We rent picking equipment to mail-order warehouses, and customers now ask for low robots that drive under a shelf, lift it and carry it to the picker.
Rented units change site often, get knocked about and are repaired by our own fitters.

1. Volume is 1,500 a year, at a middle price.
2. Payload is 1,000 kg. A full shelf is 1 m square, with its centre of mass up to 1.2 m above the floor and 50 mm off its middle.
3. It must fit our shelves: underside 300 mm above the floor, four corner legs, 900 mm clear between them both ways. It lifts the legs at least 30 mm clear within 4 s.
4. It turns on the spot within a 1.2 m circle, also under a shelf. It can turn the shelf separately, a quarter turn of a full one within 3 s.
5. It reaches 1.4 m/s with a full shelf and 1.8 m/s empty, and stops within 2 m of noticing an obstacle ahead.
6. Floors are dry sealed concrete with a friction of 0.6, humps and dips to 8 mm and steps to 3 mm.
7. It finds its way by the codes on our floors and under the middle of each shelf.
8. It runs 8 hours on a charge and docks by itself when parked within 5 mm.
9. It weighs at most 250 kg and can be hung from a workshop hoist.
10. Drinks spilt from a shelf and dirt off the floor must not stop it.
11. The area is fenced, and people enter only when the robots stand still. Even so, each end needs an emergency stop, and touching something with either end must stop the robot.
12. One person can push an empty robot aside, even with a flat battery.
13. Our fitters can change the battery and drive wheels on site with hand tools.

---

**What the shelf and the floor demand**

I take 195 kg for the robot, so 1,195 kg moves. Three cases size it:
- Stopping a full shelf at 1.2 m/s² takes 1,195 × 1.2 = 1.43 kN at the tyres.
- Lifting takes (1,000 + 44) × 9.81 = 10.2 kN, with frame and table.
- Turning a 1 m square shelf means 1,000 × 1² / 6 = 167 kg m².

**Turning between four legs**

1. *Round ends about the table's axis.* The body is 830 wide and 1,090 long over its bumpers. A rectangle of that size sweeps √(830² + 1,090²) = 1,370 mm, more than the 1,273 mm between opposite legs. With arcs of radius 545 it turns in 1,090 mm. The drive wheels stand at mid-length, 700 apart, so it spins about the shelf's middle.

2. *The centre stays open.* One camera looks down through the chassis and one up through the table. This rules out a central lifting screw and calls for a ring bearing.

**Grip for braking a tonne**

3. *Drive wheels on rockers, not springs.* Sprung wheels between rigid casters can press no harder than the empty robot weighs, 1.9 kN. The stop would ask a friction of 1.43 / 1.9 = 0.75, and the floor gives 0.6. So each drive wheel shares a ductile iron rocker with a front caster, and the shelf's weight presses on both. The pivots lie 190 ahead of the axle. About 1,154 kg rests on them and on the rear casters. With the casters trailing, the wheels get 1,154 × 340/530 × 94/284 = 245 kg, or about 2.8 kN with the rockers' own weight. The stop then asks about 0.5.

4. *Pivots well forward.* Moving them back would load the wheels more, but they also keep the body from pitching. A stop turns the load over them with 1,000 × 1.2 × (1.2 − 0.084) = 1.34 kN m. The weight holds it with 1,154 × 9.81 × 0.19 = 2.15 kN m, less 0.49 with the shelf 50 mm ahead. Rubber stops limit each rocker to 2.5° either way, which lets a wheel follow a hump or dip of 11 mm.

5. *Wheel drives.* A 750 W servo with a 15:1 right-angle reducer gives 2.39 × 15 × 0.93 = 33 N m continuously and 100 N m at peak. The stop asks 1,430 × 0.1 / 2 = 72 N m a wheel; the reducer is rated 110. At 3,000 rpm the 200 mm wheel runs at 2.1 m/s. The tyre is polyurethane moulded onto an iron hub.

**Sixty millimetres of lift in a 275 mm body**

6. *Crank and levers, not four screws.* Four belt-coupled screws could lift the load, but nothing in them ends the stroke if a switch fails. A crank of 30 throw has a dead centre at each end, where the shelf puts no torque on the motor. It rocks a cross shaft through 60°, two tie rods take a second shaft along, and four cranks with 60 mm arms push up the lift frame. Two 30 mm steel columns guide it.

7. *Lift drive.* The mid-stroke torque is near 10.2 kN × 30 mm = 306 N m; rod angles and friction bring it to an estimated 410. A 750 W servo and a 250:1 cycloidal reducer give 2.39 × 250 × 0.8 = 478 N m, within the reducer's 490. Half a crank turn takes 2.5 s, or 3 s with ramps.

8. *Levers clamped on hexagon bar.* The 36 mm hexagon carries torque without keys. The levers are 20 mm S355 plate, slit and drawn tight by M10 screws. Hardened 20 mm pins run in PTFE-lined bushes, which need no greasing.

**Turning the shelf separately**

9. *Slewing ring with outside teeth.* It takes weight and tilting in 35 mm of height. A 400 W servo drives it 210:1 and gives 1.27 × 210 × 0.87 = 232 N m. A quarter turn in 2.2 s asks 167 × 1.3 rad/s² = 217 N m, and the peak is 470. The table is a 12 mm aluminium disc with twelve rubber pads. It carries no wires, so it needs no slip ring.

**Spills, knocks and stops**

10. *A gutter under the table's edge.* The hood's collar ends in a channel 18 wide and 9 deep that drains through the wheel wells. Arches over the wheels catch floor dirt, and the two main circuit boards have polycarbonate roofs.

11. *Two-stage stop.* Both stop buttons and both bumper edges go to a safety relay. It brakes the robot under control, then after 1.4 s removes torque and brake supply. The stop buttons sit in recesses, inside the turning circle.

12. *Brake release.* A held button at either end frees the wheel brakes. With a flat battery, a 24 V hand pack does so through a front socket.

**Making 1,500 a year**

- Chassis and lift frame: A356-T6 sand castings. A die for a metre-long chassis would be hard to repay at this volume. They need draft, 2.5 mm of stock on milled seats and bosses that the floor can feed.
- Rockers, hubs, bearing blocks, reducer stand: sand-cast iron, milled or turned.
- Hood, panels, rims, lights, arches, gear guard, centre cover, camera well, charging socket: injection-moulded, with draft and rounded inside corners.
- Levers, links, rods, stop plates: laser-cut plate, then reamed or drilled.
- Brackets, deck, tray, strap: laser-cut sheet, bent where needed.
- Pins, columns, cross shafts, crank disc, contacts: turned; pins and column journals are ground.
- Pinion: hobbed and hardened. Table disc: laser-cut from plate and routed. Sensor window: laser-cut. Circuit boards: etched and soldered.
- Pads, buffers, foam, board roofs: die-cut.
- Bought: servos, reducers, slewing ring, casters, 50.4 V 39 Ah battery, drives, computer, cameras, sensors, switches, fasteners.

**Cables**

- Free loops serve both wheel motors, the table's motor and its home switch.
- Other looms run in guide rings over the wheel reducers and along the deck.

**Assembly**

1. Fit rear casters, columns and lower rubber stops to the chassis.
2. Build each rocker with caster, reducer, motor and wheel; lower it between its cheeks and push in the pin. Add stop plate and arch.
3. Fit cameras, lift drive, cross shafts and rods, then the servo drives.
4. Lower the lift frame onto the columns, pin its links and bolt on the slewing ring.
5. Fit battery, deck, boards and looms.
6. Fit rims and end panels, then hood, disc, pads and centre cover. The gutter reaches under the disc, so the disc always comes off before the hood.

**Check against the brief**

1. Volume: processes chosen for it. Price: not costed; that needs quotes for tooling, castings and bought parts.
2. Payload: drives calculated as above, to be tested. The strength and fatigue of chassis, lift frame, levers and rockers isn't shown and has to be worked out first. In a stop with the shelf 50 mm ahead, a front caster carries an estimated 392 kg of its rated 400; with the 50 mm toward one front corner it may slightly exceed that.
3. Shelf fit: met, 275 high and 35 clear each side. Legs rise 335 − 300 = 35 mm, less what pads and tyres give; this and the 3 s are to be tested.
4. Turning circle: met, 1,090 of 1,200 mm. Quarter turn: 2.2 s, to be tested.
5. Speed: met by gearing, 1.6 m/s full and 2 m/s empty, against 1.4 and 1.8. Stopping takes 1.39 and 1.73 m with 0.2 s to react; to be tested. A low shelf 50 mm behind centre asks an estimated 0.6, all the floor's friction. So the full-shelf ramp must come down: 1 m/s² asks about 0.5 and stops in 0.32 + 1.6² / 2 = 1.6 m, but takes 1.6 s, so the relay's 1.4 s must grow too.
6. Humps and dips: not yet met. A drive wheel follows 11 mm, but a hump under one rear caster can put all the rear's 1,154 × 190/530 = 414 kg on it, and it is rated 400. With the shelf 50 mm behind centre that grows to 414 + 1,000 × 50/530 = 508 kg. All four casters need a higher rating, for point 2 as well; how high, with braking in reverse added, has to be worked out, and their wells may have to grow. Steps of 3 mm: to be tested. From rest with a full shelf, the front casters would ask 2.1 kN if their tyres didn't give, against 1.7 kN of grip. So the controller backs off and takes a step with a run-up: at 0.2 m/s the robot carries 1,195 × 0.2² / 2 = 24 J, and raising the front casters' 4.9 kN by 3 mm takes 15 J.
7. Codes: one camera each way, 118 mm above the floor and 84 mm below the shelf. That they read the codes from there at full speed isn't shown; to be tested.
8. Eight hours: 1,966 Wh / 240 W = 8.2 h, but that mean power is an estimate; to be tested. The sum also empties a new battery and leaves almost nothing for ageing, so a duty cycle must show a lower mean or the battery must grow. Docking: to be tested; the socket's mouth is flared 8 mm a side, but the charger's plug must float as far.
9. Mass: met, 195 of 250 kg, with three M10 hoist threads under the centre cover for 65 kg each.
10. Spills and dirt: to be tested. The raised table leaves an open slot above the hood, the servo drives beneath have no roof, and a drink can reach the upward camera through the table's centre. Roofs and a camera window have to be added.
11. Stop buttons: met, one at each end. Touch: met only for things that reach down to the bumper, 43 to 57 mm high; one that hangs higher meets the panel first and isn't felt. Each end needs further safety edges on the same relay, so that nothing meets bare rim, panel or hood first; fitting them round lights, window and socket has to be worked out. A bumper starts the stop but doesn't shorten it, and the raised table's slot can trap fingers, so the fence is essential. A bellows to close that slot has to be worked out.
12. Pushing: to be tested; a flat battery needs the hand pack.
13. Service: met with hand tools, but slowly. Disc, hood and wheel arch come off for a wheel; disc, hood and rear end for the battery.

The model below still has the 400 kg casters and one safety edge at each end. I won't release it for building before casters, edges and braking ramp are changed, roofs, camera window and bellows are added and the open sums above are done.

design.py (build123d, millimetres) builds the pieces and their assembly, and ends with product, the parts list, where each made piece names the folder of its shop programs. Its other words: bodies: what moves as one, the first standing still; joins: how the copies of a body hold; joints: a tree, each at 0 in the pose drawn; stops: copies that meet at the end of a range; loops: pins that close a linkage; couples: gears, screws, belts and cables; rolls: how it runs on the floor; cables: drawn only; order: each copy with the way it comes from, and how far; show: about six seconds of the product at work; along: threaded on before the wire is fixed; carries: the load of its use; yearly: how many are made in a year; spec: the ratings, loads, sizes and flows of such a product; drives: what moves each axis; tools: tool points with their payload. Part 1 of 4:

FILE: design.py
"""Shelf-carrying warehouse robot for 1,000 kg. +y is forward; the rear, with the charging socket, faces -y."""

import functools
import math

from build123d import *


# ---- Skin
HALF_WIDTH, SIDE_LEAN, WING_DRAFT = 415, 1.5, 1
WALL, HOOD_WALL, SEAM, CREASE_R = 3, 4, 1, 10
CORNER_R, HOOD_CORNER_R = WALL / 2, HOOD_WALL / 2  # inside corners between moulded walls
RIM_R, RIM_BOTTOM, RIM_KNEE, RIM_TOP, RIM_TOP_R, RIM_LIP_R = 535, 28, 66, 77, 525, 514
PANEL_R, PANEL_KNEE, PANEL_TOP = 522, 213, 232
BROW_R, BROW_Z, CROWN_R, CROWN_Z, WELL_R = 507, 239, 400, 268, 396
GUTTER_R, GUTTER_Z, GUTTER_LIP_Z = 378, 247, 256  # inner side, floor and brim of the gutter under the disc's edge
SPOUT_X, SPOUT_BORE, SPOUT_WALL, SPOUT_L = 390, 8, 2, 12
FLAP_TOP_Y, FLAP_LOW_Y, FLAP_BOTTOM, FLAP_CORNER_R = 274, 218, 43, 36
FLAP_SCREW_Y, FLAP_SCREW_Z = 176, 55
RIM_SCREW_R, RIM_SCREW_ANGLES, RIM_SCREW_HOLE = 500, (-35, -24, 24, 35), 6.5  # the battery slides out between the inner two
BUMPER_R, BUMPER_Z, BUMPER_H, BUMPER_ANGLE, BUMPER_SCREW_ANGLES = 545, 50, 14, 49.5, (-44, -15, 15, 44)
BUMPER_LEAD_ANGLE, BUMPER_RIB_ANGLES, PANEL_LIP_ANGLES = -27, (7, 20, 30, 40), (22, 48)
LIGHT_ANGLE, LIGHT_BOARD_R, LIGHT_MID_Z, LIGHT_EDGE_R = 40, 500, 150, 2
LIGHT_POSTS = ((-80, 58), (-80, -58), (70, 0))  # toward the corner and upward from the light's middle
KEYS_ANGLE, KEYS_R, KEYS_Z = 35, 508, 150
STOP_AT, FRONT_BUTTONS, THIRD_BUTTON = (31, 0), ((-16, 16), (-16, -16)), (-43, 0)
REAR_BUTTONS = (*FRONT_BUTTONS, THIRD_BUTTON)  # at the front a black cap fills the third hole
KEY_HOLE, KEY_NOTCH, KEY_NOTCH_Y = 22.3, 3.2, 11.35  # IEC 60947-5-1, 24.1 over the notch that keeps the stop button from turning
PANEL_SCREW_X, PANEL_SCREW_Z, PANEL_SEAT, PANEL_BOSS_Z, END_FRAME_Y = 153, 86, 13, 196, 484
PANEL_GATE, PANEL_GATE_Y, GATE_POCKET = (10, 2), 520.1, (14, 3, 0.8)  # a panel's gate, and the pocket in the rim for its vestige
EYE_W, EYE_H, EYE_Z, EYE_Y, EYE_FLARE = 150, 48, 166, 508, 20
PORT_W, PORT_H, PORT_Z, PORT_FLARE = 104, 74, 148, 8

# ---- Turntable
HEIGHT, PAD_T, DISC_T, DISC_R, DISC_BORE = 275, 4, 12, 393, 372
DISC_Z = HEIGHT - PAD_T - DISC_T
PADS, PAD_IN_R, PAD_GAP = 12, 280, 12
CAP_R, CAP_HOLE_R, CAP_FIELDS, CAP_SCREW_R, CAP_DISH = 220, 100, 6, 209, 5
CAP_SLOT = 6  # radial slots under the screws' heads take up the scatter of the cover's shrinkage
GROOVE_W, GROOVE_DEPTH, GROOVE_NOTCH, GROOVE_WALL = 7, 1.2, 4.5, 2.2
RING_H, RING_STEP, RING_BORE, RING_RACE, RING_BOLTS, RING_IN_PCD, RING_OUT_PCD = 35, 5, 300, 364, 12, 325, 400
MODULE, RING_TEETH, PINION_TEETH, BACKLASH, PINION_W = 3, 147, 21, 0.15, 25
PINION_Y = -MODULE * (RING_TEETH + PINION_TEETH) / 2
TURN_RATIO, TURN_PILOT, TURN_HOLES, TURN_SINK, TURN_PAD = 30, 50, 56, 6, 72
PINION_BORE, PINION_KEYWAY = 20, (6, 12.8)  # DIN 6885: width, and top from the axis
RING_SPIGOT, RING_REGISTER, RING_THREAD, END_WASHER_D, END_WASHER_T = 308, 3, 22, 30, 5
FRAME_TOP = DISC_Z - RING_H
FRAME_T, FRAME_RIB_Z, FRAME_FOOT_Z, FRAME_BOSS_R, LUG_W, LUG_R = 14, 188, 124, 30, 46, 21
HOME_Y, HOME_GAP, HOME_MARK = 244, 2.5, (40, 10)  # the pocket leaves the switch the free zone of IEC 60947-5-2
THROAT, CUP_TOP, DISC_EDGE = 78, 261, 2  # throat and camera well still overlap by 8 when raised
GUARD_GAP, GUARD_H, GUARD_HOLES = 4, 32, (240, 422)
HOIST_POINTS, HOIST_THREAD = 3, 10  # for hoist rings with 30 mm bolts, through the disc into the slewing ring

# ---- Chassis
BASE_Z, FLOOR_Z, THICK_FLOOR_Z, LOW_PAD_Z, CROSS_RIB_Z, RIB_Z, PAD_Z = 30, 40, 46, 48, 58, 65, 68
BASE_R, GATE_FLAT_Y, RIB_W, CAST_DRAFT, VIEW_HOLE = 512, 509.5, 11, 2, 110
FLANK_GAP, FLANK_PAD = 3, 30  # the cast flanks stay clear of the rims, which bear on milled pads
WELLS = ((321, 394, 112), (278, 350, 62))  # for wheel and reducer: from x, to x, half length
CASTER_X, CASTER_Y, CASTER_H, CASTER_WHEEL, CASTER_TRAIL, CASTER_HOLES = 274, 312, 98, 75, 28, 70
CASTER_PLATE_T, DOME_WALL = 6, 6
DOME_R, DOME_TOP, CASTER_PAD, STOCK, ROD_SINK = 78, 109, 118, 2.5, 9
CROSS_RIBS = ((251, 182), (-150, 399), (-284, 182))  # y, half length
BEAM_W, BEAM_PITCH = 16, 46  # twin ribs from one rocker pivot to the other
LOOM_Y = 135  # the cables between the servo drives cross the floor here
KEEL_X, KEEL_Y, KEEL_W, KEEL_L = 175, 65, 50, 700  # the long ribs are this broad where they carry the lift across the pivots

# ---- Wheels and rockers
# Each rocker carries a drive wheel and a front caster. The body stands on the two pivots and the rear casters, so the pivots lie far enough
# ahead to keep it from pitching in a stop. They give the wheels a quarter of the weight with a full shelf, and over a third empty.
WHEEL_X, WHEEL_D, WHEEL_W, HUB_D, HUB_WEB = 350, 200, 50, 185, 12
AXLE_Z = WHEEL_D / 2
HUB_PILOT, HUB_REGISTER, FLANGE_RECESS, HUB_PCD, HUB_DOWEL = 63, 3, 31.5, 50, 6  # ISO 9409-1-50-7-M6
HUB_BOSS_R, HUB_BORE, HUB_WINDOW_R, HUB_WINDOW = 39, 25, 62, 30
WHEEL_RATIO, MOTOR_SLOPE, REDUCER_PILOT, REDUCER_PCD, REDUCER_FLANGE, REDUCER_SIDE = 15, 18, 90, 124, 10, 108
NECK_OFFSET, NECK_L = 50, 100  # the motor's axis behind the reducer's flange face, and its flange from the axle
ROCKER_X, ROCKER_T, ROCKER_BOSS, ROCKER_BOSS_R, ROCKER_PAD, ROCKER_SHELF, ROCKER_SWING = 300, 16, 60, 25, 2, 14, 2.5
PIVOT_Y, PIVOT_Z, CHEEK_T, CHEEK_W, CHEEK_FOOT_Z = 190, 84, 23, 48, 50
ROCKER_BUSH, SHAFT_BUSH = (21.5, 30, 1.5), (16, 42, 2)  # ISO 3547-1: length, flange and strip; the seat's chamfer is as wide as the strip
BUMP_X, BUMP_Y, BUMP_Z, BUMP_D, BUMP_CROWN, BUMP_H, BUMP_STUD = 308, -126, 43, 30, 22, 10, 10  # one rubber stop under the rocker's tail, one over it
POST_X, POST_L, POST_W, POST_SCREW_XS, POST_THREAD, STOP_PLATE_T = 363, 76, 24, (336, 380), 18, 15  # the post and plate that carry the upper stop
ARCH_R, ARCH_Z, ARCH_W, ARCH_WALL, ARCH_HEM_Z = 108, 107, 62, 2.5, 42  # wheel arch: inside radius, its centre's height, inside width, wall, lower edge
ARCH_MOUTH, ARCH_FOOT, ARCH_HOLES = (58, 158, 94), (30, 12, 4), 32  # width, height and radius that clear the rocker; a foot's length, width and thickness
SHUT_OFF = 3  # lean of an edge along which the halves of a mould shut on each other

LOCK_GROOVE, SET_SCREW_L = (16, 9), 16  # root and width of the groove in which a set screw holds a pin

# ---- Lift
STROKE, ARM, SWING, LINK_L, DRIVE_ROD_L, LEVER_TILT = 60, 60, 30, 70, 110, 20
SHAFT_Z, SHAFT_AF, JOURNAL, LUG_Y, ARM_REACH = 147, 36, 30, 195, 56
SHAFT_YS = (LUG_Y + ARM_REACH, -LUG_Y + ARM_REACH)
CRANK_X, LEVER_X, CRANK_T, CRANK_HUB_R, EYE_R, LINK_T = 122, 42, 20, 34, 22, 15
PIN_D, PIN_COLLAR, PIN_PRESS, LUG_PRESS, BUSH_OD, RUN_FIT, END_PLAY, LINK_PLAY = 20, 2, 0.05, 0.03, 23, 0.04, 0.2, 1
BLOCK_X, BLOCK_T, BLOCK_BORE, BLOCK_HOLES, FOOT_H = 170, 24, 34, 84, 18
LIFT_RATIO, LIFT_CASE, LIFT_PILOT, LIFT_PCD, LIFT_FLANGE, LIFT_BACK, LIFT_OUTPUT = 250, 170, 136, 154, 30, 72, 110
STAND_X, STAND_T, STAND_FOOT, STAND_HOLES_X, STAND_HOLES_Y = 16, 20, 12, (-14, 22), 99
DOWEL, DOWEL_L, DOWEL_SLIP, BLOCK_DOWELS, STAND_DOWELS = 8, 16, 0.05, 36, 110
DISC_SPIGOT, CRANK_PCD, CRANK_SCREW_ANGLES = 28, 80, range(45, 360, 45)
COLUMN_X, COLUMN_TOP, COLUMN_D, COLUMN_PCD, COLUMN_BOSS, COLUMN_FILLET, COLUMN_THREAD = 160, 212, 50, 34, 58, 2, 19
COLUMN_PILOT, COLUMN_SPIGOT, COLUMN_SINK, COLUMN_BUSH_L, COLUMN_WASHER, CUSHION_T, BUFFER_T = 20, 9, 15, 25, 40, 2, 6
HEX_BORE, HEX_LEAD, CRANK_DISC, DIMPLE = 36.1, 39, 104, (8.5, 1.5)
CLAMP_X, CLAMP_EAR, CLAMP_SLIT, CLAMP_THREAD = 31, (42, 26), 2, 16  # a lever's clamp screw from the axis, the corner of its ear, slit and thread
PIN_SHANK, LUG_SHANK, PIN_COLLAR_D, PIN_TIP, CLIP_GROOVE = 19, 42, 28, 4, (19, 1.3)  # groove of DIN 471
SWITCH_X, SWITCH_FOOT_X, SWITCH_HOLES, SWITCH_HOLE, SWITCH_L = -82, -62, 92, 12.5, 56
SWITCH_GAP, SWITCH_PIN_TIP = 2, 11  # the long tip keeps the tie rod behind it out of the switches' free zone of IEC 60947-5-2

# ---- Electrics
SHEET, END_FRAME_T, BOARD_T, STANDOFF_H = 2, 3, 1.6, 10
BATTERY, BATTERY_Y, TRAY_T, TRAY_SCREW_X, TRAY_HOLES = (340, 152, 180), -374, 2, 120, 100
STRAP_Y, STRAP_SCREW_X, BATTERY_PLUG_Y, BATTERY_PLUG_Z = -412, 188, 25, 130
BATTERY_PLAY, FOAM_T, FOAM_ROOM = 1, 6, 4  # the strap squeezes its foam by a third; the foam is drawn unsqueezed
FRAME_FOOT_HOLES = ((-120, 469), (120, 469))
UNIT_HOLE_X, UNIT_HOLE_DZ, SENSOR_PLUG_X = 62, 18, 32
POWER_PINS, PILOT_PINS = ((0, 14), (0, -14)), ((-19, -4), (19, -4))
PILOT_CONTACT, PORT_DEPTH, PORT_WALL = (7, 16, 4, 13), 33, 2.5  # diameter, length, thread, stud
PORT_CORING, PORT_CORNER_R = 27.5, 1  # depth of the groove behind the socket's mouth, and its inside corners
POWER_PIN, POWER_HEX, POWER_SHANK = (14, 20), (15, 5), (12, 10)  # width and length of a power contact's three parts
POWER_GROOVE, POWER_THREAD, POWER_PLAY = (11.5, 1.1), 13, 0.2  # groove of DIN 471, depth of the M6, and play in the socket
POWER_LUG = dict(hole=6.4, width=11, palm=2, reach=20.5, tube=6.8, wire=4.8, barrel=9, washer=1.6)
PILOT_LUG = dict(hole=4.3, width=8, palm=1.6, reach=14, tube=4.2, wire=2.6, barrel=7, nut=3.2)
DRIVE_X, DRIVE_Y, DRIVE_HOLES, DRIVE_H, DRIVE_PLUGS = 224, 146, 150, 90, range(-55, 56, 22)
BAY_HOLES, CONTACTOR_H, FUSE_H, RELAY_H, SOUNDER_H, RESISTOR_H = 70, 68, 44, 90, 36, 34
FRONT_BAY, REAR_BAY_X, CONTACTOR_Y, RESISTOR_Y, FUSE_Y = (370, 268), 345, -212, -164, -300
DECK_Z, PILLAR_H, LANE_Y = 190, 120, 277
DECK_OUTLINE = ((-384, 182), (-252, 182), (-252, 256), (272, 256), (272, 298), (228, 330), (228, 420), (140, 442), (92, 442), (92, 298), (-62, 298), (-62, 442), (-140, 442), (-228, 428), (-228, 340), (-300, 298), (-384, 298))
PILLARS = ((155, 288), (-155, 288), (120, 432), (-120, 432), (-372, 272), (-260, PIVOT_Y + BEAM_PITCH / 2))
COMPUTER_XY, COMPUTER_HOLES, CONTROL_XY, POWER_XY = (-160, 362), (100, 112), (160, 362), (-318, 240)
COVER_LAP, COVER_POST_H = 10, 35
HOLDER_H, HANGER_H, HOLDER_AT, LANE_RINGS_X, BEAM_RING_X = 76, 56, (378, -256), (-60, 70, 240), 60
RAIL_X, RAIL_Y, RAIL_Z, RAIL_L, RAIL_W, RAIL_T, RAIL_SCREW_Y, RAIL_HOLES, RAIL_RINGS_Y = 268, 78, 182, 146, 40, 3, 96, 18, (-54, 10)
COMPUTER_PLUGS, AERIAL_X = (-34, -17, 0, 17, 34), (-25, 35)
STOP_DEPTH, BUTTON_DEPTH, RESCUE_DEPTH = 47, 34, 24
BOARD, BOARD_POSTS = (120, 100), [(x, y) for x in (-55, 0, 55) for y in (-45, 45)]
CONTROL_PLUGS = {
    "front left light": (-44, 42), "front button": (-30, 42), "supply": (30, 42), "front right light": (44, 42),
    "lift switch 1": (-44, -42), "lift switch 2": (-30, -42), "home switch": (-16, -42), "inertial unit": (16, -42), "drives": (30, -42), "battery": (44, -42),
    "computer": (-53, -30), "rear left light": (-53, -18),
    "rear button": (53, -30), "sounder": (53, -18), "rear right light": (53, 14), "safety relay": (53, 28),
}
POWER_PLUGS = {
    "supply": (-16, -40), "safety": (-40, 40), "control": (-16, 40), "computer": (26, 40), "rescue socket": (-53, 28),
    "left brake": (53, -28), "right brake": (53, -12), "rear release": (53, 4), "front release": (53, 22),
}
LIGHT_PLUG, LAMP_ROW, LAMP_SPINE = (62, 17), 57, 27
BRIDGE_Z, BRIDGE_HALF, BRIDGE_W, BRIDGE_T, BRIDGE_HOLES, CAMERA_EAR = 168, 66, 124, 4, (70, 172), 50
CUP_R, CUP_T, CUP_HOLE_X = 107, 2, 80
IMU_Y, IMU_HOLES = PIVOT_Y + BEAM_PITCH / 2, 44

CLEAR = {3: 3.4, 4: 4.5, 5: 5.5, 6: 6.6, 8: 9, 10: 11}
PITCH = {3: 0.5, 4: 0.7, 5: 0.8, 6: 1, 8: 1.25, 10: 1.5}
SUNK_HEAD = 2.24  # diameters, ISO 10642
LEAD = 0.5  # lead-in chamfer of seats and pins
EDGE_BREAK = 0.5  # on cut edges that a hand meets
UP = (Align.CENTER, Align.CENTER, Align.MIN)
DOWN = (Align.CENTER, Align.CENTER, Align.MAX)
SIDES = (1, -1)


def polar(r, angle):
    return r * math.cos(math.radians(angle)), r * math.sin(math.radians(angle))


def tan(angle):
    return math.tan(math.radians(angle))


def grid(dx, dy, x=0, y=0):
    return [(x + i * dx / 2, y + j * dy / 2) for i in SIDES for j in SIDES]


def ring(pcd, count, start=0):
    return [polar(pcd / 2, start + 360 * k / count) for k in range(count)]


def around(angle, r, z, lean=0):
    """A plane that faces outward on the round end, so many degrees left of straight ahead."""
    across, out = polar(1, angle + 180), polar(1, angle + 90)
    return Plane((r * out[0], r * out[1], z), x_dir=(*across, 0), z_dir=(*out, tan(lean)))


def flank(side, inset, y=0, z=RIM_BOTTOM, draft=0):
    """A plane that faces outward on the flat side, so far under the skin."""
    x = HALF_WIDTH - (z - RIM_BOTTOM) * tan(SIDE_LEAN)
    return Plane((side * x, y, z), z_dir=(side, tan(draft), tan(SIDE_LEAN))).offset(-inset)


def turned(points):
    """The solid of revolution of a half section (r, z)."""
    with BuildPart() as solid:
        with BuildSketch(Plane.XZ):
            Polygon(*points, align=None)
        revolve(axis=Axis.Z)
    return solid.part


def faired(section):
    """The section with a spline in place of each arc, for small radii that run round a wide circle."""
    return Face(Wire([Edge.make_spline([e @ (k / 4) for k in range(5)], [e % 0, e % 1]) if e.geom_type == GeomType.CIRCLE else e for e in section.edges()]))


def meeting(edges, first, second):
    """Those of the edges in which the skins of two solids meet."""
    skins = first.shell(), second.shell()
    return edges.filter_by(lambda e: all(shell.distance_to(e @ 0.5) < 0.01 for shell in skins))


@functools.cache
def bore(d, depth, lead=0.0):
    """The room of a plain hole that runs down from z = 0."""
    mouth = [(d / 2 + lead, 0), (d / 2, -lead)] if lead else [(d / 2, 0)]
    return turned([(0, 0), *mouth, (d / 2, -depth), (0, -depth)])


@functools.cache
def tapped(d, depth):
    """The room of a blind tapped hole, drilled three pitches deeper."""
    core, drilled = (d - PITCH[d]) / 2, depth + 3 * PITCH[d]
    return turned([(0, 0), (d / 2, 0), (d / 2, -depth), (core, -depth), (core, -drilled), (0, -drilled - core * tan(31))])


@functools.cache
def reamed(d, depth):
    """The room of a blind reamed hole."""
    drill = d / 2 - 0.1
    return turned([(0, 0), (d / 2 + LEAD, 0), (d / 2, -LEAD), (d / 2, -depth), (drill, -depth), (drill, -depth - 1), (0, -depth - 1 - drill * tan(31))])


@functools.cache
def seat(d, length):
    """The room of a through bore from z = 0 up, with a lead-in at each end."""
    r = d / 2
    return turned([(0, 0), (r + LEAD, 0), (r, LEAD), (r, length - LEAD), (r + LEAD, length), (0, length)])


def abeam(x, y=0, z=0, side=1):
    """A place whose z points to the right (side 1) or the left, and whose y points up."""
    return Plane((x, y, z), x_dir=(0, side, 0), z_dir=(side, 0, 0)).location


# The lift linkage, lowered, as (y, z) from a cross shaft's axis
LIFT_PIN = polar(ARM, 180 + SWING)
TIE_PIN = polar(ARM, 270 + SWING)
LEVER_PIN = polar(ARM, 270 + SWING + LEVER_TILT)
LINK_ANGLE = math.degrees(math.acos((-ARM_REACH - LIFT_PIN[0]) / LINK_L))
LUG_Z = SHAFT_Z + LIFT_PIN[1] + polar(LINK_L, LINK_ANGLE)[1]
THROW = STROKE / 2
CRANK_Y = SHAFT_YS[0] + LEVER_PIN[0] + polar(DRIVE_ROD_L - THROW, LEVER_TILT)[0]
CRANK_Z = SHAFT_Z + LEVER_PIN[1] + polar(DRIVE_ROD_L - THROW, LEVER_TILT)[1]


# ======== Covers


@functools.cache
def skin(inset=0.0, draft=0.0):
    """The body above the rim, so far under its surface: round ends, a conical shoulder and two flat sides."""
    apex = CROWN_Z + CROWN_R * (CROWN_Z - BROW_Z) / (BROW_R - CROWN_R)
    with BuildPart() as body:
        with BuildSketch(Plane.XZ) as section:
            Polygon((-50, -50), (PANEL_R, -50), (PANEL_R, PANEL_KNEE), (BROW_R, BROW_Z), (0, apex), (-50, apex + 50 * (apex - BROW_Z) / BROW_R), align=None)
            fillet(section.vertices().filter_by(lambda v: abs(v.Y - PANEL_KNEE) < 1), 14)
            fillet(section.vertices().filter_by(lambda v: abs(v.Y - BROW_Z) < 1), 12)
            if inset:
                offset(amount=-inset, kind=Kind.INTERSECTION)
            Rectangle(PANEL_R + 20, HEIGHT + 10, align=(Align.MIN, Align.MIN), mode=Mode.INTERSECT)
        revolve(axis=Axis.Z)
        for side in SIDES:
            split(bisect_by=flank(side, inset, FLAP_LOW_Y, draft=draft), keep=Keep.BOTTOM)
        flats = body.faces().filter_by(GeomType.PLANE).filter_by(lambda f: abs(f.normal_at().X) > 0.9)
        fillet([e for f in flats for e in f.edges() if e.center().Z > 1], CREASE_R - inset)
    return body.part


def flap_y(z):
    return FLAP_LOW_Y + (z - RIM_TOP) * (FLAP_TOP_Y - FLAP_LOW_Y) / (PANEL_TOP - RIM_TOP)


@functools.cache
def hood_zone(grow=0.0):
    """All that lies above the hood's lower edge, as seen from the side."""
    half = [(flap_y(FLAP_BOTTOM), FLAP_BOTTOM), (FLAP_TOP_Y, PANEL_TOP), (700, PANEL_TOP), (700, 400)]
    with BuildPart() as zone:
        with BuildSketch(Plane.YZ) as side:
            Polygon(*half, *[(-y, z) for y, z in half[::-1]], align=None)
            fillet(side.vertices().group_by(Axis.Y)[0], FLAP_CORNER_R)
            fillet(side.vertices().filter_by(lambda v: abs(abs(v.X) - FLAP_TOP_Y) < 1), 12)
            if grow:
                offset(amount=grow, kind=Kind.INTERSECTION)
        extrude(amount=600, both=True)
    return zone.part


def flap_screws(inset, ends=SIDES):
    return [flank(side, inset, end * FLAP_SCREW_Y, FLAP_SCREW_Z) for side in SIDES for end in ends]


SPOUTS = [(side * SPOUT_X, 0, GUTTER_Z) for side in SIDES]


@functools.cache
def hood_moulding():
    lip_r, lip_z, sole, drain = BROW_R + 0.2, PANEL_TOP - 6, GUTTER_Z - HOOD_WALL, SPOUT_BORE / 2
    with BuildPart() as hood:
        add(skin())
        add(skin(HOOD_WALL), mode=Mode.SUBTRACT)
        add(hood_zone(), mode=Mode.INTERSECT)
        split(bisect_by=Plane.XY.offset(CROWN_Z), keep=Keep.BOTTOM)
        add(turned([(0, CROWN_Z + 1), (WELL_R + 1, CROWN_Z + 1), (WELL_R + 1, sole), (0, sole)]), mode=Mode.SUBTRACT)
        with BuildSketch(Plane.XZ, mode=Mode.PRIVATE) as gutter:  # the collar round the disc ends in a gutter, which catches what drips or falls past its edge
            collar, brim = WELL_R + HOOD_WALL - 0.2, GUTTER_R - HOOD_WALL
            slope = (CROWN_Z - BROW_Z) / (BROW_R - CROWN_R)
            under = [(r, CROWN_Z - HOOD_WALL - (r - CROWN_R) * slope) for r in (collar, collar + HOOD_WALL)]  # along the shoulder's underside
            Polygon((WELL_R, CROWN_Z), (WELL_R - 0.4, GUTTER_Z), (GUTTER_R + 0.2, GUTTER_Z), (GUTTER_R, GUTTER_LIP_Z), (brim, GUTTER_LIP_Z), (brim + 0.2, sole), (collar - 0.4, sole), *under, (collar, CROWN_Z), align=None)
            fillet(gutter.vertices().group_by(Axis.Y)[1], HOOD_CORNER_R)
            fillet(gutter.vertices().sort_by_distance(under[0])[0], HOOD_CORNER_R / 2)  # as at a rib's root, so that the crown doesn't sink
            fillet(gutter.vertices().group_by(Axis.Y)[0], HOOD_CORNER_R + HOOD_WALL)
        revolve(faired(gutter.sketch), axis=Axis.Z)
        with Locations(*SPOUTS):  # each drains past a wheel arch and through the wheel's well to the floor
            add(post(drain + SPOUT_WALL, -SPOUT_L, 1).moved(Pos(Z=-1)))
            add(post(drain, -SPOUT_L - 2, 1).moved(Pos(Z=1)), mode=Mode.SUBTRACT)
        for start in (45, 225):  # lips that locate it behind the panels
            with BuildSketch(Plane.XZ.rotated((0, 0, start))):
                Polygon((lip_r, BROW_Z - 2.5), (lip_r - 2, BROW_Z - 2.5), (lip_r - 1.8, lip_z), (lip_r - 0.5, lip_z), align=None)
            revolve(axis=Axis.Z, revolution_arc=90)
    return hood.part


def make_hood():
    with BuildPart() as hood:
        add(hood_moulding())
        with Locations(*flap_screws(0)):
            add(countersunk(5, HOOD_WALL + 1), mode=Mode.SUBTRACT)
    return hood.part


@functools.cache
def key_pocket(grow):
    """The recess that keeps the stop button inside the turning circle."""
    floor, rise = around(KEYS_ANGLE, KEYS_R - grow, KEYS_Z), 24
    with BuildPart() as pocket:
        with BuildSketch(floor):
            RectangleRounded(122 + grow, 68 + 2 * grow, 4 + grow)
        with BuildSketch(floor.offset(rise)):
            RectangleRounded(122 + grow + 2 * rise * tan(KEYS_ANGLE + 3), 68 + 2 * grow + 2 * rise * tan(5), 4 + grow)
        loft(ruled=True)
        fillet(pocket.faces().sort_by_distance(floor.origin)[0].edges(), CORNER_R + grow)
    return pocket.part


def light_plane(hand, r=LIGHT_BOARD_R):
    return around(hand * LIGHT_ANGLE, r, LIGHT_MID_Z)


def light_posts(hand, r=LIGHT_BOARD_R):
    return [light_plane(hand, r).location * Pos(hand * u, v) for u, v in LIGHT_POSTS]


def ahead(y, x=0, z=0):
    """A plane that faces forward; its own x runs to the left and its y up."""
    return Plane((x, y, z), x_dir=(-1, 0, 0), z_dir=(0, 1, 0))


@functools.cache
def panel_shell():
    """What the front and the rear panel have in common."""
    with BuildPart() as ribs:  # the light boards bear on these
        with BuildSketch(ahead(470)):
            with Locations((262, LIGHT_MID_Z + 50), (262, LIGHT_MID_Z - 50)):
                Rectangle(14, 2.6)
        with BuildSketch(ahead(365)):
            with Locations((376, LIGHT_MID_Z - 8)):
                Rectangle(12, 2.6)
        extrude(amount=45, taper=0.7, dir=(0, -1, 0))
        split(bisect_by=light_plane(1))
        mirror(about=Plane.YZ)
    with BuildPart() as behind:
        add(ribs.part)
        add(key_pocket(WALL))
        for side in SIDES:  # bosses that stand on the end frame
            with Locations(ahead(END_FRAME_Y, side * PANEL_SCREW_X, PANEL_SCREW_Z)):
                Cone(6.5, 7, 20, align=UP)
            with Locations(ahead(END_FRAME_Y, side * PANEL_SCREW_X, PANEL_BOSS_Z)):
                Cone(4, 4.4, 20, align=UP)
        add(skin(WALL / 2, WING_DRAFT), mode=Mode.INTERSECT)
    with BuildPart() as panel:
        add(skin(0, WING_DRAFT))
        add(skin(WALL, WING_DRAFT), mode=Mode.SUBTRACT)
        with Locations((0, 350, RIM_TOP)):
            Box(900, 500, 200, align=UP, mode=Mode.INTERSECT)
        add(hood_zone(SEAM), mode=Mode.SUBTRACT)
        add(behind.part)
        fillet(meeting(panel.edges(), key_pocket(WALL), skin(WALL, WING_DRAFT)), CORNER_R)
        add(key_pocket(0), mode=Mode.SUBTRACT)
        add([screw_seats(), lamp_slots()], mode=Mode.SUBTRACT)
        with Locations(*[ahead(END_FRAME_Y, side * PANEL_SCREW_X, PANEL_BOSS_Z) for side in SIDES]):
            Cone(1.75, 1.6, 12, align=UP, mode=Mode.SUBTRACT)
    return panel.part


@functools.cache
def screw_seats():
    """The seats of a panel's two lower screws."""
    with BuildPart() as seats:
        with Locations(*[ahead(END_FRAME_Y, side * PANEL_SCREW_X, PANEL_SCREW_Z) for side in SIDES]):
            add(turned([(0, 0), (2.8, 0), (3, PANEL_SEAT), (5.1, PANEL_SEAT), (5.3, 20), (0, 20)]))
    return seats.part


@functools.cache
def lamp_slots():
    """The slots in a panel that the lamps shine through"""
    with BuildPart() as openings:
        with BuildSketch(ahead(355)):
            with Locations((325, LIGHT_MID_Z + LAMP_ROW), (325, LIGHT_MID_Z - LAMP_ROW)):
                RectangleRounded(86, 6, 2)
        extrude(amount=100, taper=-0.7)
        with BuildSketch(ahead(325)):
            with Locations((390, LIGHT_MID_Z + LAMP_SPINE), (390, LIGHT_MID_Z - LAMP_SPINE)):
                RectangleRounded(11, 28, 2)
        extrude(amount=40, taper=-1)
        mirror(about=Plane.YZ)
    return openings.part


def panel_window(front, grow=0):
    with BuildPart() as window:
        with BuildSketch(ahead(EYE_Y, z=EYE_Z if front else PORT_Z)):
            RectangleRounded((EYE_W if front else PORT_W) + 2 * grow, (EYE_H if front else PORT_H) + 2 * grow, 5 + grow)
        extrude(amount=20, taper=-EYE_FLARE if front else -2)
    return window.part


@functools.cache
def panel_moulding(front):
    with BuildPart() as panel:
        if front:  # the frame behind the sensor's window
            add(panel_window(front, 2.5))
            add(skin(WALL / 2, WING_DRAFT), mode=Mode.INTERSECT)
        add(panel_shell())
        if front:
            fillet(meeting(panel.edges(), panel_window(front, 2.5), skin(WALL, WING_DRAFT)), CORNER_R)
        add(panel_window(front), mode=Mode.SUBTRACT)
    return panel.part


def panel_holes():
    """The holes that stand across the draw and are drilled: place and diameter."""
    keys = around(KEYS_ANGLE, KEYS_R + 1, KEYS_Z).location
    buttons = [(keys * Pos(*STOP_AT) * Pos(0, KEY_NOTCH_Y), KEY_NOTCH), *[(keys * Pos(*at), KEY_HOLE) for at in (STOP_AT, *REAR_BUTTONS)]]
    return [*buttons, *[(post, 7.5) for hand in SIDES for post in light_posts(hand, PANEL_R - 2)]]


def make_panel(front):
    with BuildPart() as panel:
        add(panel_moulding(front))
        for place, d in panel_holes():
            with Locations(place):
                add(bore(d, 10), mode=Mode.SUBTRACT)
    return panel.part


def make_front_panel():
    return make_panel(True)


def make_rear_panel():
    return make_panel(False)


def light_outline(grow=0.0):
    """The prism of the corner light's C."""
    with BuildPart() as prism:
        with BuildSketch(light_plane(1, 470)) as letter:
            Polygon((-97, -67), (131, -67), (131, 73), (-97, 72), (-97, 49), (58, 43), (58, -46), (-97, -49), align=None)
            fillet(letter.vertices().group_by(Axis.X)[-1], 18)
            fillet(letter.vertices().filter_by(lambda v: v.X < 60 and abs(v.Y) < 50), 5)
            fillet(letter.vertices().filter_by(lambda v: v.X < 0 and v.Y > 60), 17)
            fillet(letter.vertices().filter_by(lambda v: v.X < 0 and v.Y < -60), 12)
            if grow:
                offset(amount=grow)
        extrude(amount=62, taper=0.7)
    return prism.part


@functools.cache
def make_left_light():
    with BuildPart() as posts:
        with Locations(*light_posts(1)):
            Cone(3, 3.4, 24, align=UP)
        add(skin(-WALL / 2, WING_DRAFT), mode=Mode.INTERSECT)
    with BuildPart() as light:
        add(skin(-WALL, WING_DRAFT))
        add(light_outline(), mode=Mode.INTERSECT)
        add(skin(-0.05, WING_DRAFT), mode=Mode.SUBTRACT)
        face, sides = skin(-WALL, WING_DRAFT).shell(), light_outline().shell()
        fillet(light.edges().filter_by(lambda e: face.distance_to(e @ 0.5) + sides.distance_to(e @ 0.5) < 0.02), LIGHT_EDGE_R)
        add(posts.part)
        with Locations(*light_posts(1)):
            Cone(1.25, 1.1, 16, align=UP, mode=Mode.SUBTRACT)
    return light.part


def make_right_light():
    with BuildPart() as light:
        add(make_left_light())
        mirror(about=Plane.YZ, mode=Mode.REPLACE)
    return light.part


def rim_radius(z):
    return RIM_R - (z - RIM_BOTTOM) * tan(SIDE_LEAN)


@functools.cache
def rim_body(inset=0.0):
    with BuildPart() as body:
        with BuildSketch(Plane.XZ) as section:
            Polygon((-50, -50), (rim_radius(-50), -50), (rim_radius(RIM_KNEE), RIM_KNEE), (RIM_TOP_R, RIM_TOP), (-50, RIM_TOP), align=None)
            fillet(section.vertices().filter_by(lambda v: abs(v.Y - RIM_KNEE) < 1), 8)
            if inset:
                offset(amount=-inset, kind=Kind.INTERSECTION)
            Rectangle(RIM_R + 20, HEIGHT, align=(Align.MIN, Align.MIN), mode=Mode.INTERSECT)
        revolve(axis=Axis.Z)
        for side in SIDES:
            split(bisect_by=flank(side, inset), keep=Keep.BOTTOM)
            add(hood_zone(SEAM + inset).split(flank(side, HOOD_WALL + inset)), mode=Mode.SUBTRACT)  # the hood's side cover lies in this recess
    return body.part


@functools.cache
def rim_moulding():
    with BuildPart() as ribs:  # they hand a bump on to the chassis
        with BuildSketch(Plane.XY.offset(RIM_TOP - WALL / 2)):
            with Locations(*[Rot(Z=side * angle) * Pos(0, RIM_LIP_R + 0.5) for side in SIDES for angle in BUMPER_RIB_ANGLES]):
                Rectangle(2.2, 24, align=(Align.CENTER, Align.MIN))
        extrude(amount=-36, taper=0.6)
        add(rim_body(WALL / 2), mode=Mode.INTERSECT)
    with BuildPart() as hollow:
        add(rim_body(WALL))
        fillet(hollow.faces().sort_by(Axis.Z)[-1].edges(), CORNER_R)
    (first, last), lip = PANEL_LIP_ANGLES, PANEL_R - WALL - 0.4
    with BuildPart() as rim:
        add(rim_body())
        add(hollow.part, mode=Mode.SUBTRACT)
        with BuildSketch(Plane.XY.offset(RIM_TOP - WALL - 1)):
            Circle(RIM_LIP_R)
            Rectangle(2 * HALF_WIDTH - 24, 2 * RIM_R, mode=Mode.INTERSECT)
            for angle in RIM_SCREW_ANGLES:  # tabs on the chassis
                with Locations(Rot(Z=angle) * Pos(0, RIM_SCREW_R + 10)):
                    RectangleRounded(24, 38, 8, mode=Mode.SUBTRACT)
                with Locations(polar(RIM_SCREW_R, angle + 90)):
                    Circle(RIM_SCREW_HOLE / 2)
        extrude(amount=WALL + 2, mode=Mode.SUBTRACT)
        with Locations((0, SEAM / 2, RIM_BOTTOM)):
            Box(900, 600, 100, align=(Align.CENTER, Align.MIN, Align.MIN), mode=Mode.INTERSECT)
        add(ribs.part)
        with BuildSketch(Plane.XY.offset(RIM_TOP)):
            with Locations((0, PANEL_GATE_Y)):
                RectangleRounded(*GATE_POCKET[:2], 1)
        extrude(amount=-GATE_POCKET[2], taper=2, mode=Mode.SUBTRACT)
        for start in (90 + first, 90 - last):  # lips behind the panel, which take a blow on the stop button
            with BuildSketch(Plane.XZ.rotated((0, 0, start))):
                Polygon((lip - 3, RIM_TOP), (lip, RIM_TOP), (lip - 0.5, RIM_TOP + 5), (lip - 2.7, RIM_TOP + 5), align=None)
            revolve(axis=Axis.Z, revolution_arc=last - first)
    return rim.part


def bumper_screws(inset, *more):
    return [around(angle, rim_radius(BUMPER_Z), BUMPER_Z, SIDE_LEAN).offset(-inset) for angle in (*BUMPER_SCREW_ANGLES, *more)]


def make_rim():
    with BuildPart() as rim:
        add(rim_moulding())
        with Locations(*flap_screws(HOOD_WALL - 1, ends=(1,))):
            add(bore(CLEAR[5], WALL + 2), mode=Mode.SUBTRACT)
        with Locations(*bumper_screws(-1, BUMPER_LEAD_ANGLE)):
            add(bore(CLEAR[4], WALL + 2), mode=Mode.SUBTRACT)
    return rim.part


def make_bumper():
    low, high = BUMPER_Z - BUMPER_H / 2, BUMPER_Z + BUMPER_H / 2
    with BuildPart() as bumper:
        with BuildSketch(Plane.XZ.rotated((0, 0, 90 - BUMPER_ANGLE))) as section:
            Polygon((rim_radius(low) + 0.03, low), (BUMPER_R, low + 1), (BUMPER_R, high - 1), (rim_radius(high) + 0.03, high), align=None)
            fillet(section.vertices().group_by(Axis.X)[-1], 5)
        revolve(axis=Axis.Z, revolution_arc=2 * BUMPER_ANGLE)
        for side in SIDES:  # sloped end caps
            tip = around(side * BUMPER_ANGLE, RIM_R + 2, BUMPER_Z)
            split(bisect_by=Plane(tip.origin, z_dir=tip.z_dir + tip.x_dir * side * 0.8), keep=Keep.BOTTOM)
        with Locations(*bumper_screws(1)):
            Cylinder(2, 8, align=UP, mode=Mode.SUBTRACT)
    return bumper.part


def make_sensor_window():
    with BuildPart() as window:
        with BuildSketch():
            RectangleRounded(EYE_W + 6, EYE_H + 6, 8)
        extrude(amount=SHEET)
    return window.part


# ======== Turntable

DISC_SCREWS = ring(RING_OUT_PCD, RING_BOLTS, 15)
RING_SCREWS = ring(RING_IN_PCD, RING_BOLTS, 15)
CAP_SCREWS = ring(2 * CAP_SCREW_R, 2, 90)
HOIST_THREADS, HOIST_HOLES = [ring(RING_OUT_PCD, HOIST_POINTS, start) for start in (90, 0)]  # in the gear, which stands a quarter turn round, and in the disc


def countersunk(d, depth):
    """The room of a clearance hole for an ISO 10642 screw."""
    return bore(CLEAR[d], depth, (SUNK_HEAD * d - CLEAR[d]) / 2)


def make_disc():
    with BuildPart() as disc:
        with BuildSketch():
            Circle(DISC_R)
            Circle(DISC_BORE / 2, mode=Mode.SUBTRACT)
        extrude(amount=DISC_T)
        chamfer(disc.edges().group_by(Axis.Z)[0].sort_by(SortBy.LENGTH)[-1], DISC_EDGE)
        chamfer(disc.edges().group_by(Axis.Z)[-1].sort_by(SortBy.LENGTH)[-1], EDGE_BREAK)
        with Locations(*[(x, y, DISC_T) for x, y in DISC_SCREWS]):
            add(countersunk(8, DISC_T), mode=Mode.SUBTRACT)
        with Locations(*CAP_SCREWS):
            Hole(2)
        with Locations(*HOIST_HOLES):  # under the centre cover
            Hole(CLEAR[HOIST_THREAD] / 2)
        with Locations(Pos(0, HOME_Y) * Rot(X=180)):  # the mark that the home switch finds
            add(bore(*HOME_MARK), mode=Mode.SUBTRACT)
    return disc.part


def make_pad():
    with BuildPart() as pad:
        with BuildSketch() as sector:
            Circle(DISC_R - 2)
            Circle(PAD_IN_R, mode=Mode.SUBTRACT)
            with Locations((PAD_GAP / 2 / polar(1, 180 / PADS)[1], 0)):
                Polygon((0, 0), polar(2 * DISC_R, -180 / PADS), polar(2 * DISC_R, 180 / PADS), align=None, mode=Mode.INTERSECT)
            fillet(sector.vertices().filter_by(lambda v: abs(v.Y) > 1), 5)
        extrude(amount=PAD_T)
    return pad.part


def spokes(width, *stations):
    """A drafted bar between each two fields of the centre cover, through sections (r, bottom, top)."""
    with BuildPart() as bar:
        for r, *heights in stations:
            half = [(width / 2 + z * tan(5), z) for z in heights]
            with BuildSketch(Plane.YZ.offset(r)):
                Polygon(*half, *[(-y, z) for y, z in half[::-1]], align=None)
        loft(ruled=True)
    return [bar.part.rotate(Axis.Z, 360 * (k + 0.5) / CAP_FIELDS) for k in range(CAP_FIELDS)]


def cover_grooves():
    """They deepen toward the opening and notch its lip."""
    floor, notch, top = WALL - GROOVE_DEPTH, WALL - CAP_DISH - GROOVE_NOTCH, 2 * WALL
    return spokes(GROOVE_W, (CAP_HOLE_R - 4, notch, top), (DISC_BORE / 2 - 2, floor, top), (CAP_R + 2, floor, top))


def make_centre_cover():
    edge, lip = DISC_BORE / 2, WALL - CAP_DISH
    with BuildPart() as cover:
        with BuildSketch(Plane.XZ) as section:
            with BuildLine():
                Polyline((edge, 0), (CAP_R, 0), (CAP_R - 1, WALL), (edge, WALL))
                TangentArc((edge, WALL), (CAP_HOLE_R, lip), tangent=(-1, 0))
                Polyline((CAP_HOLE_R, lip), (CAP_HOLE_R - 2, -THROAT), (CAP_HOLE_R + 0.5, -THROAT), (CAP_HOLE_R + 2.6, -CAP_DISH))
                TangentArc((edge, 0), (CAP_HOLE_R + 2.6, -CAP_DISH), tangent=(-1, 0))
            make_face()
            fillet(section.vertices().filter_by(lambda v: abs(v.X - CAP_HOLE_R) < 0.1), 3)
            fillet(section.vertices().sort_by_distance((CAP_HOLE_R + 2.6, -CAP_DISH))[0], CORNER_R)
        revolve(axis=Axis.Z)
        add(spokes(GROOVE_W + 2 * GROOVE_WALL, (CAP_HOLE_R + 1, lip - GROOVE_NOTCH - GROOVE_WALL, lip - 2), (edge - 4, WALL - GROOVE_DEPTH - GROOVE_WALL, WALL - 0.5)))  # the wall under each groove
        add(cover_grooves(), mode=Mode.SUBTRACT)
        with Locations(*[(x, y, WALL / 2) for x, y in CAP_SCREWS]):
            Cylinder(5, WALL, align=UP, mode=Mode.SUBTRACT)
        with BuildSketch():
            with Locations(*CAP_SCREWS):
                SlotOverall(CAP_SLOT, CLEAR[4], rotation=90)
        extrude(amount=WALL, mode=Mode.SUBTRACT)
    return cover.part


def gear_outline(teeth):
    """Involute spur teeth of 20 degrees; one tooth stands on +x."""
    pitch = MODULE * teeth / 2
    base, root, tip = polar(pitch, 20)[0], pitch - 1.25 * MODULE, pitch + MODULE

    def half(r):
        unwound = [math.tan(a) - a for a in (math.radians(20), math.acos(min(base / r, 1)))]
        return math.degrees((math.pi * MODULE / 2 - BACKLASH) / (2 * pitch) + unwound[0] - unwound[1])

    low = max(base, root)
    with BuildLine() as tooth:
        for side in SIDES:
            Spline(*[polar(r, side * half(r)) for r in (low, (3 * low + pitch) / 4, pitch, (pitch + tip) / 2, tip)])
            if low > root:
                Line(polar(root, side * half(low)), polar(low, side * half(low)))
        CenterArc((0, 0), tip, -half(tip), 2 * half(tip))
        CenterArc((0, 0), root, half(low), 360 / teeth - 2 * half(low))
    return Face(Wire([edge.rotate(Axis.Z, 360 * k / teeth) for k in range(teeth) for edge in tooth.edges()]))


def make_pinion():
    with BuildPart() as pinion:
        extrude(gear_outline(PINION_TEETH), amount=PINION_W, dir=(0, 0, 1))
        add(seat(PINION_BORE, PINION_W), mode=Mode.SUBTRACT)
        Box(PINION_KEYWAY[1], PINION_KEYWAY[0], PINION_W, align=(Align.MIN, Align.CENTER, Align.MIN), mode=Mode.SUBTRACT)
    return pinion.part


def make_pinion_washer():
    with BuildPart() as washer:
        Cylinder(END_WASHER_D / 2, END_WASHER_T, align=UP)
        with Locations((0, 0, END_WASHER_T)):
            add(countersunk(6, END_WASHER_T), mode=Mode.SUBTRACT)
    return washer.part


def make_gear_guard():
    """A fence round ring gear and pinion, which keeps fingers out while the table is raised"""
    wheel, pinion = [MODULE * (teeth / 2 + 1) + GUARD_GAP for teeth in (RING_TEETH, PINION_TEETH)]
    outer, inner = [hull((0, 0, wheel + grow), (0, PINION_Y, pinion + grow)) for grow in (WALL + 0.4, 0)]
    with BuildPart() as guard:
        extrude(outer, amount=GUARD_H, taper=0.7)
        with BuildSketch():
            with Locations(*grid(GUARD_HOLES[0], GUARD_HOLES[1] - 22)):
                SlotOverall(40, 18, rotation=90)
        extrude(amount=WALL)
        extrude(Pos(Z=WALL) * inner, amount=GUARD_H, taper=-0.7, mode=Mode.SUBTRACT)
        Hole(wheel - 12)
        with Locations((0, PINION_Y)):
            Hole(pinion - 2)
        with Locations(*GUARD_SCREWS):
            Hole(3.25)
    return guard.part


GUARD_SCREWS = grid(*GUARD_HOLES)
TURN_SCREWS = grid(TURN_HOLES, TURN_HOLES, 0, PINION_Y)
COLUMNS = [(side * COLUMN_X, 0) for side in SIDES]
LUG_X = CRANK_X + CRANK_T
LUG_LOCKS = grid(2 * LUG_X - LUG_SHANK, 2 * LUG_Y)
COLUMN_POCKET, POCKET_DEPTH = COLUMN_WASHER + 2, FRAME_TOP - COLUMN_TOP + STROKE + CUSHION_T


def post(r, height, draft=CAST_DRAFT):
    """A round cast boss that stands on z = 0."""
    return turned([(0, 0), (r, 0), (r - abs(height) * tan(draft), height), (0, height)])


@functools.cache
def frame_casting():
    """The lift frame as cast"""
    back = Plane.XY.offset(FRAME_TOP + STOCK)
    deck_z = FRAME_TOP - FRAME_T + 1
    rib, lug_x = RING_IN_PCD / 2, LUG_X + 2 - LUG_W / 2
    with BuildPart() as lug:
        with BuildSketch(Plane.YZ.offset(lug_x)) as cheek:
            with Locations((LUG_Y, LUG_Z)):
                Polygon((-LUG_R, -LUG_R), (LUG_R, -LUG_R), (LUG_R + 3, back.origin.Z - LUG_Z), (-LUG_R - 3, back.origin.Z - LUG_Z), align=None)
            fillet(cheek.vertices().group_by(Axis.Y)[0], 16)
        extrude(amount=LUG_W, both=True)
        with BuildSketch(back):
            with Locations((lug_x, LUG_Y)):
                Rectangle(LUG_W + 4, 70)
        extrude(amount=-70, taper=CAST_DRAFT, mode=Mode.INTERSECT)
    with BuildPart() as frame:
        add(lug.part)
        mirror(about=Plane.XZ)
        mirror(about=Plane.YZ)
        with BuildSketch(Plane.XY.offset(deck_z)) as spider:  # the ring rib, and a broad arm from it to each lug
            Polygon((40, 150), (LUG_X - 8, 90), (LUG_X - 8, LUG_Y + 14), (LUG_X - LUG_W + 4, LUG_Y + 14), align=None)
            mirror(about=Plane.XZ)
            mirror(about=Plane.YZ)
            Circle(rib + 11)
            fillet(spider.vertices().filter_by(lambda v: 1 < abs(v.Y) < LUG_Y), 25)
        extrude(amount=FRAME_RIB_Z - deck_z, taper=CAST_DRAFT)
        with BuildSketch(back) as deck:
            Circle(RING_RACE / 2 + 8)
            Rectangle(2 * LUG_X - 6, 2 * LUG_Y + 60)
            with Locations((0, PINION_Y), (0, HOME_Y - 20)):
                Rectangle(86, 80)
            fillet(deck.vertices().filter_by(lambda v: abs(v.Y) > 1), 5)
        extrude(amount=deck_z - back.origin.Z, taper=CAST_DRAFT)
        with BuildSketch(Plane.XZ) as section:
            Polygon((0, back.origin.Z), (132, back.origin.Z), (133, deck_z), (rib - 11, deck_z), (rib - 10, FRAME_RIB_Z), (0, FRAME_RIB_Z), align=None)
            fillet(section.vertices().sort_by_distance((rib - 11, deck_z))[0], 5)
        revolve(axis=Axis.Z, mode=Mode.SUBTRACT)
        with Locations(*[(x, y, FRAME_TOP) for x, y in COLUMNS]):
            add(post(FRAME_BOSS_R, FRAME_FOOT_Z - STOCK - FRAME_TOP, 1.5))
        with BuildSketch(Plane.XY.offset(deck_z)):  # pad for the turning drive; it runs on to the ring rib, which feeds it as it freezes
            with Locations((0, -rib)):
                RectangleRounded(TURN_PAD, TURN_PAD / 2 - PINION_Y - rib, 6, align=(Align.CENTER, Align.MAX))
        extrude(amount=-1 - STOCK, taper=CAST_DRAFT)
    return frame.part

def make_lift_frame():
    with BuildPart() as frame:
        add(frame_casting())
        split(bisect_by=Plane.XY.offset(FRAME_TOP), keep=Keep.BOTTOM)
        split(bisect_by=Plane.XY.offset(FRAME_FOOT_Z))
        with Locations((0, PINION_Y, FRAME_TOP - FRAME_T)):
            Box(80, 80, 5, align=DOWN, mode=Mode.SUBTRACT)
            add(seat(TURN_PILOT, FRAME_T), mode=Mode.SUBTRACT)
        with Locations((0, 0, FRAME_TOP)):
            add(bore(RING_SPIGOT, RING_REGISTER, LEAD), mode=Mode.SUBTRACT)
            with Locations(*RING_SCREWS):
                add(tapped(8, RING_THREAD), mode=Mode.SUBTRACT)
            with Locations(*TURN_SCREWS):
                CounterBoreHole(CLEAR[5] / 2, 5, TURN_SINK, FRAME_T)
            with Locations((0, HOME_Y)):
                add(bore(SWITCH_HOLE, FRAME_T), mode=Mode.SUBTRACT)
            with Locations(*COLUMNS):
                add(bore(COLUMN_POCKET, POCKET_DEPTH), mode=Mode.SUBTRACT)
            with Locations(*GUARD_SCREWS):
                add(tapped(5, MOUNT_DEPTH), mode=Mode.SUBTRACT)
        with Locations(*[Pos(x, y, FRAME_FOOT_Z) * Rot(X=180) for x, y in COLUMNS]):
            add(bore(BLOCK_BORE, 40, LEAD), mode=Mode.SUBTRACT)
        with Locations(*[abeam(side * LUG_X, end * LUG_Y, LUG_Z, side) for side in SIDES for end in SIDES]):
            Box(60, 90, 10, align=UP, mode=Mode.SUBTRACT)
            add(bore(PIN_D, LUG_SHANK + 1, LEAD), mode=Mode.SUBTRACT)
        with Locations(*[(x, y, LUG_Z) for x, y in LUG_LOCKS]):
            add(bore(8, 25), mode=Mode.SUBTRACT)
    return frame.part


# ======== Chassis

RIB_X = BLOCK_X + BLOCK_T / 2
DOMES, CASTER_WELLS = [[(side * CASTER_X, y) for side in SIDES] for y in (-CASTER_Y, CASTER_Y)]
CASTER_SCREWS = [hole for x, y in DOMES for hole in grid(CASTER_HOLES, CASTER_HOLES, x, y)]
FORK_X, FORK_GAP = ROCKER_X + ROCKER_BOSS / 2, ROCKER_BOSS + 2 * (ROCKER_BUSH[2] + END_PLAY)
CHEEK_XS = [FORK_X + side * (FORK_GAP + CHEEK_T) / 2 for side in SIDES]
PIVOT_LOCKS = [(side * CHEEK_XS[0], PIVOT_Y) for side in SIDES]
BUMPS, POSTS = [[(side * x, BUMP_Y) for side in SIDES] for x in (BUMP_X, POST_X)]
POST_SCREWS = [(side * x, BUMP_Y) for side in SIDES for x in POST_SCREW_XS]
COLUMN_HOLES = ring(COLUMN_PCD, 4, 45)
COLUMN_SCREWS = [(x + dx, y + dy) for x, y in COLUMNS for dx, dy in COLUMN_HOLES]
BLOCKS = [(side * RIB_X, y) for y in SHAFT_YS for side in SIDES]
BLOCK_SCREWS = [(x, y + end * BLOCK_HOLES / 2) for x, y in BLOCKS for end in SIDES]
STAND_SCREWS = [(x, CRANK_Y + end * STAND_HOLES_Y) for x in STAND_HOLES_X for end in SIDES]
DOWELS = [*[(x, y + end * BLOCK_DOWELS / 2, PAD_Z) for x, y in BLOCKS for end in SIDES], *[(STAND_X + STAND_T / 2, CRANK_Y + end * STAND_DOWELS / 2, LOW_PAD_Z) for end in SIDES]]
UNDER_HOLES = {COLUMN_SINK: COLUMN_SCREWS, 10: STAND_SCREWS, 8: BUMPS}  # those that open on the underside, by diameter
BAYS = {  # units on a foot with two screws
    "Safety relay": [Pos(*FRONT_BAY, PAD_Z) * Rot(Z=90)],
    "Sounder": [Pos(REAR_BAY_X, CONTACTOR_Y, LOW_PAD_Z)],
    "Contactor": [Pos(-REAR_BAY_X, CONTACTOR_Y, LOW_PAD_Z)],
    "Braking resistor": [Pos(side * REAR_BAY_X, RESISTOR_Y, PAD_Z) for side in SIDES],
    "Main fuse": [Pos(-CASTER_X, FUSE_Y, DOME_TOP)],
    "Charge fuse": [Pos(CASTER_X, FUSE_Y, DOME_TOP)],
}
BAY_SCREWS = [tuple((place * Pos(side * BAY_HOLES / 2, 0)).position) for places in BAYS.values() for place in places for side in SIDES]
FUSE_SCREWS = [(x, y) for x, y, z in BAY_SCREWS if z == DOME_TOP]
HOLDERS = [(side * HOLDER_AT[0], HOLDER_AT[1]) for side in SIDES]
MOUNTS = {  # tapped bosses: height, thread, places
    "rim": (RIM_TOP - WALL, 5, [polar(RIM_SCREW_R, end + angle) for end in (90, 270) for angle in RIM_SCREW_ANGLES]),
    "end frame": (PAD_Z, 5, [(end * x, end * y) for end in SIDES for x, y in FRAME_FOOT_HOLES]),
    "drive": (PAD_Z, 5, grid(2 * DRIVE_X, DRIVE_HOLES, 0, DRIVE_Y)),
    "strap": (PAD_Z, 5, [(side * STRAP_SCREW_X, STRAP_Y) for side in SIDES]),
    "switches": (PAD_Z, 5, [(SWITCH_FOOT_X, SHAFT_YS[0] + end * SWITCH_HOLES / 2) for end in SIDES]),
    "holder": (PAD_Z, 5, HOLDERS),
    "rail": (PAD_Z, 5, [(side * RAIL_X + end * RAIL_HOLES / 2, RAIL_SCREW_Y) for side in SIDES for end in SIDES]),
    "deck": (PAD_Z, 5, PILLARS),
    "arch": (PAD_Z, 5, [(side * WHEEL_X + end * ARCH_HOLES / 2, -BUMP_Y) for side in SIDES for end in SIDES]),
    "high bay": (PAD_Z, 5, [(x, y) for x, y, z in BAY_SCREWS if z == PAD_Z]),
    "low bay": (LOW_PAD_Z, 5, [(x, y) for x, y, z in BAY_SCREWS if z == LOW_PAD_Z]),
    "beam": (LOW_PAD_Z, 5, [(side * BEAM_RING_X, LOOM_Y) for side in SIDES]),
    "bridge": (LOW_PAD_Z, 5, grid(*BRIDGE_HOLES)),
    "inertial": (PAD_Z, 5, [(side * IMU_HOLES / 2, IMU_Y) for side in SIDES]),
    "tray": (LOW_PAD_Z, 5, grid(2 * TRAY_SCREW_X, TRAY_HOLES, 0, BATTERY_Y)),
}
MOUNT_R, MOUNT_DEPTH, BLOCK_THREAD, ARCH_FEED_L = 7, 12, 25, 56  # the bosses are slim, so that the floor feeds them


def chassis_plan(inset):
    with BuildSketch(Plane.XY.offset(BASE_Z)) as plan:
        Circle(BASE_R - inset)
        Rectangle(2 * (flank(1, HOOD_WALL + WALL, z=BASE_Z).origin.X - max(inset, FLANK_GAP)), 3 * BASE_R, mode=Mode.INTERSECT)
        fillet(plan.vertices(), 30 - inset)
    return plan.sketch


def floor_boss(r, top):
    """A boss with machining stock on top, flared into the chassis' floor."""
    return turned([(0, FLOOR_Z - 1), (r + 3, FLOOR_Z - 1), (r - 0.2, FLOOR_Z + 3), (r - (top + STOCK - FLOOR_Z + 1) * tan(CAST_DRAFT), top + STOCK), (0, top + STOCK)])


def caster_room():
    inside, roof = DOME_R - DOME_WALL, CASTER_H + 0.5
    return turned([(0, BASE_Z), (inside, BASE_Z), (inside - 2, roof - 2), (inside - 4, roof), (CASTER_PAD / 2 + 1, roof), (CASTER_PAD / 2, CASTER_H - STOCK), (0, CASTER_H - STOCK)])
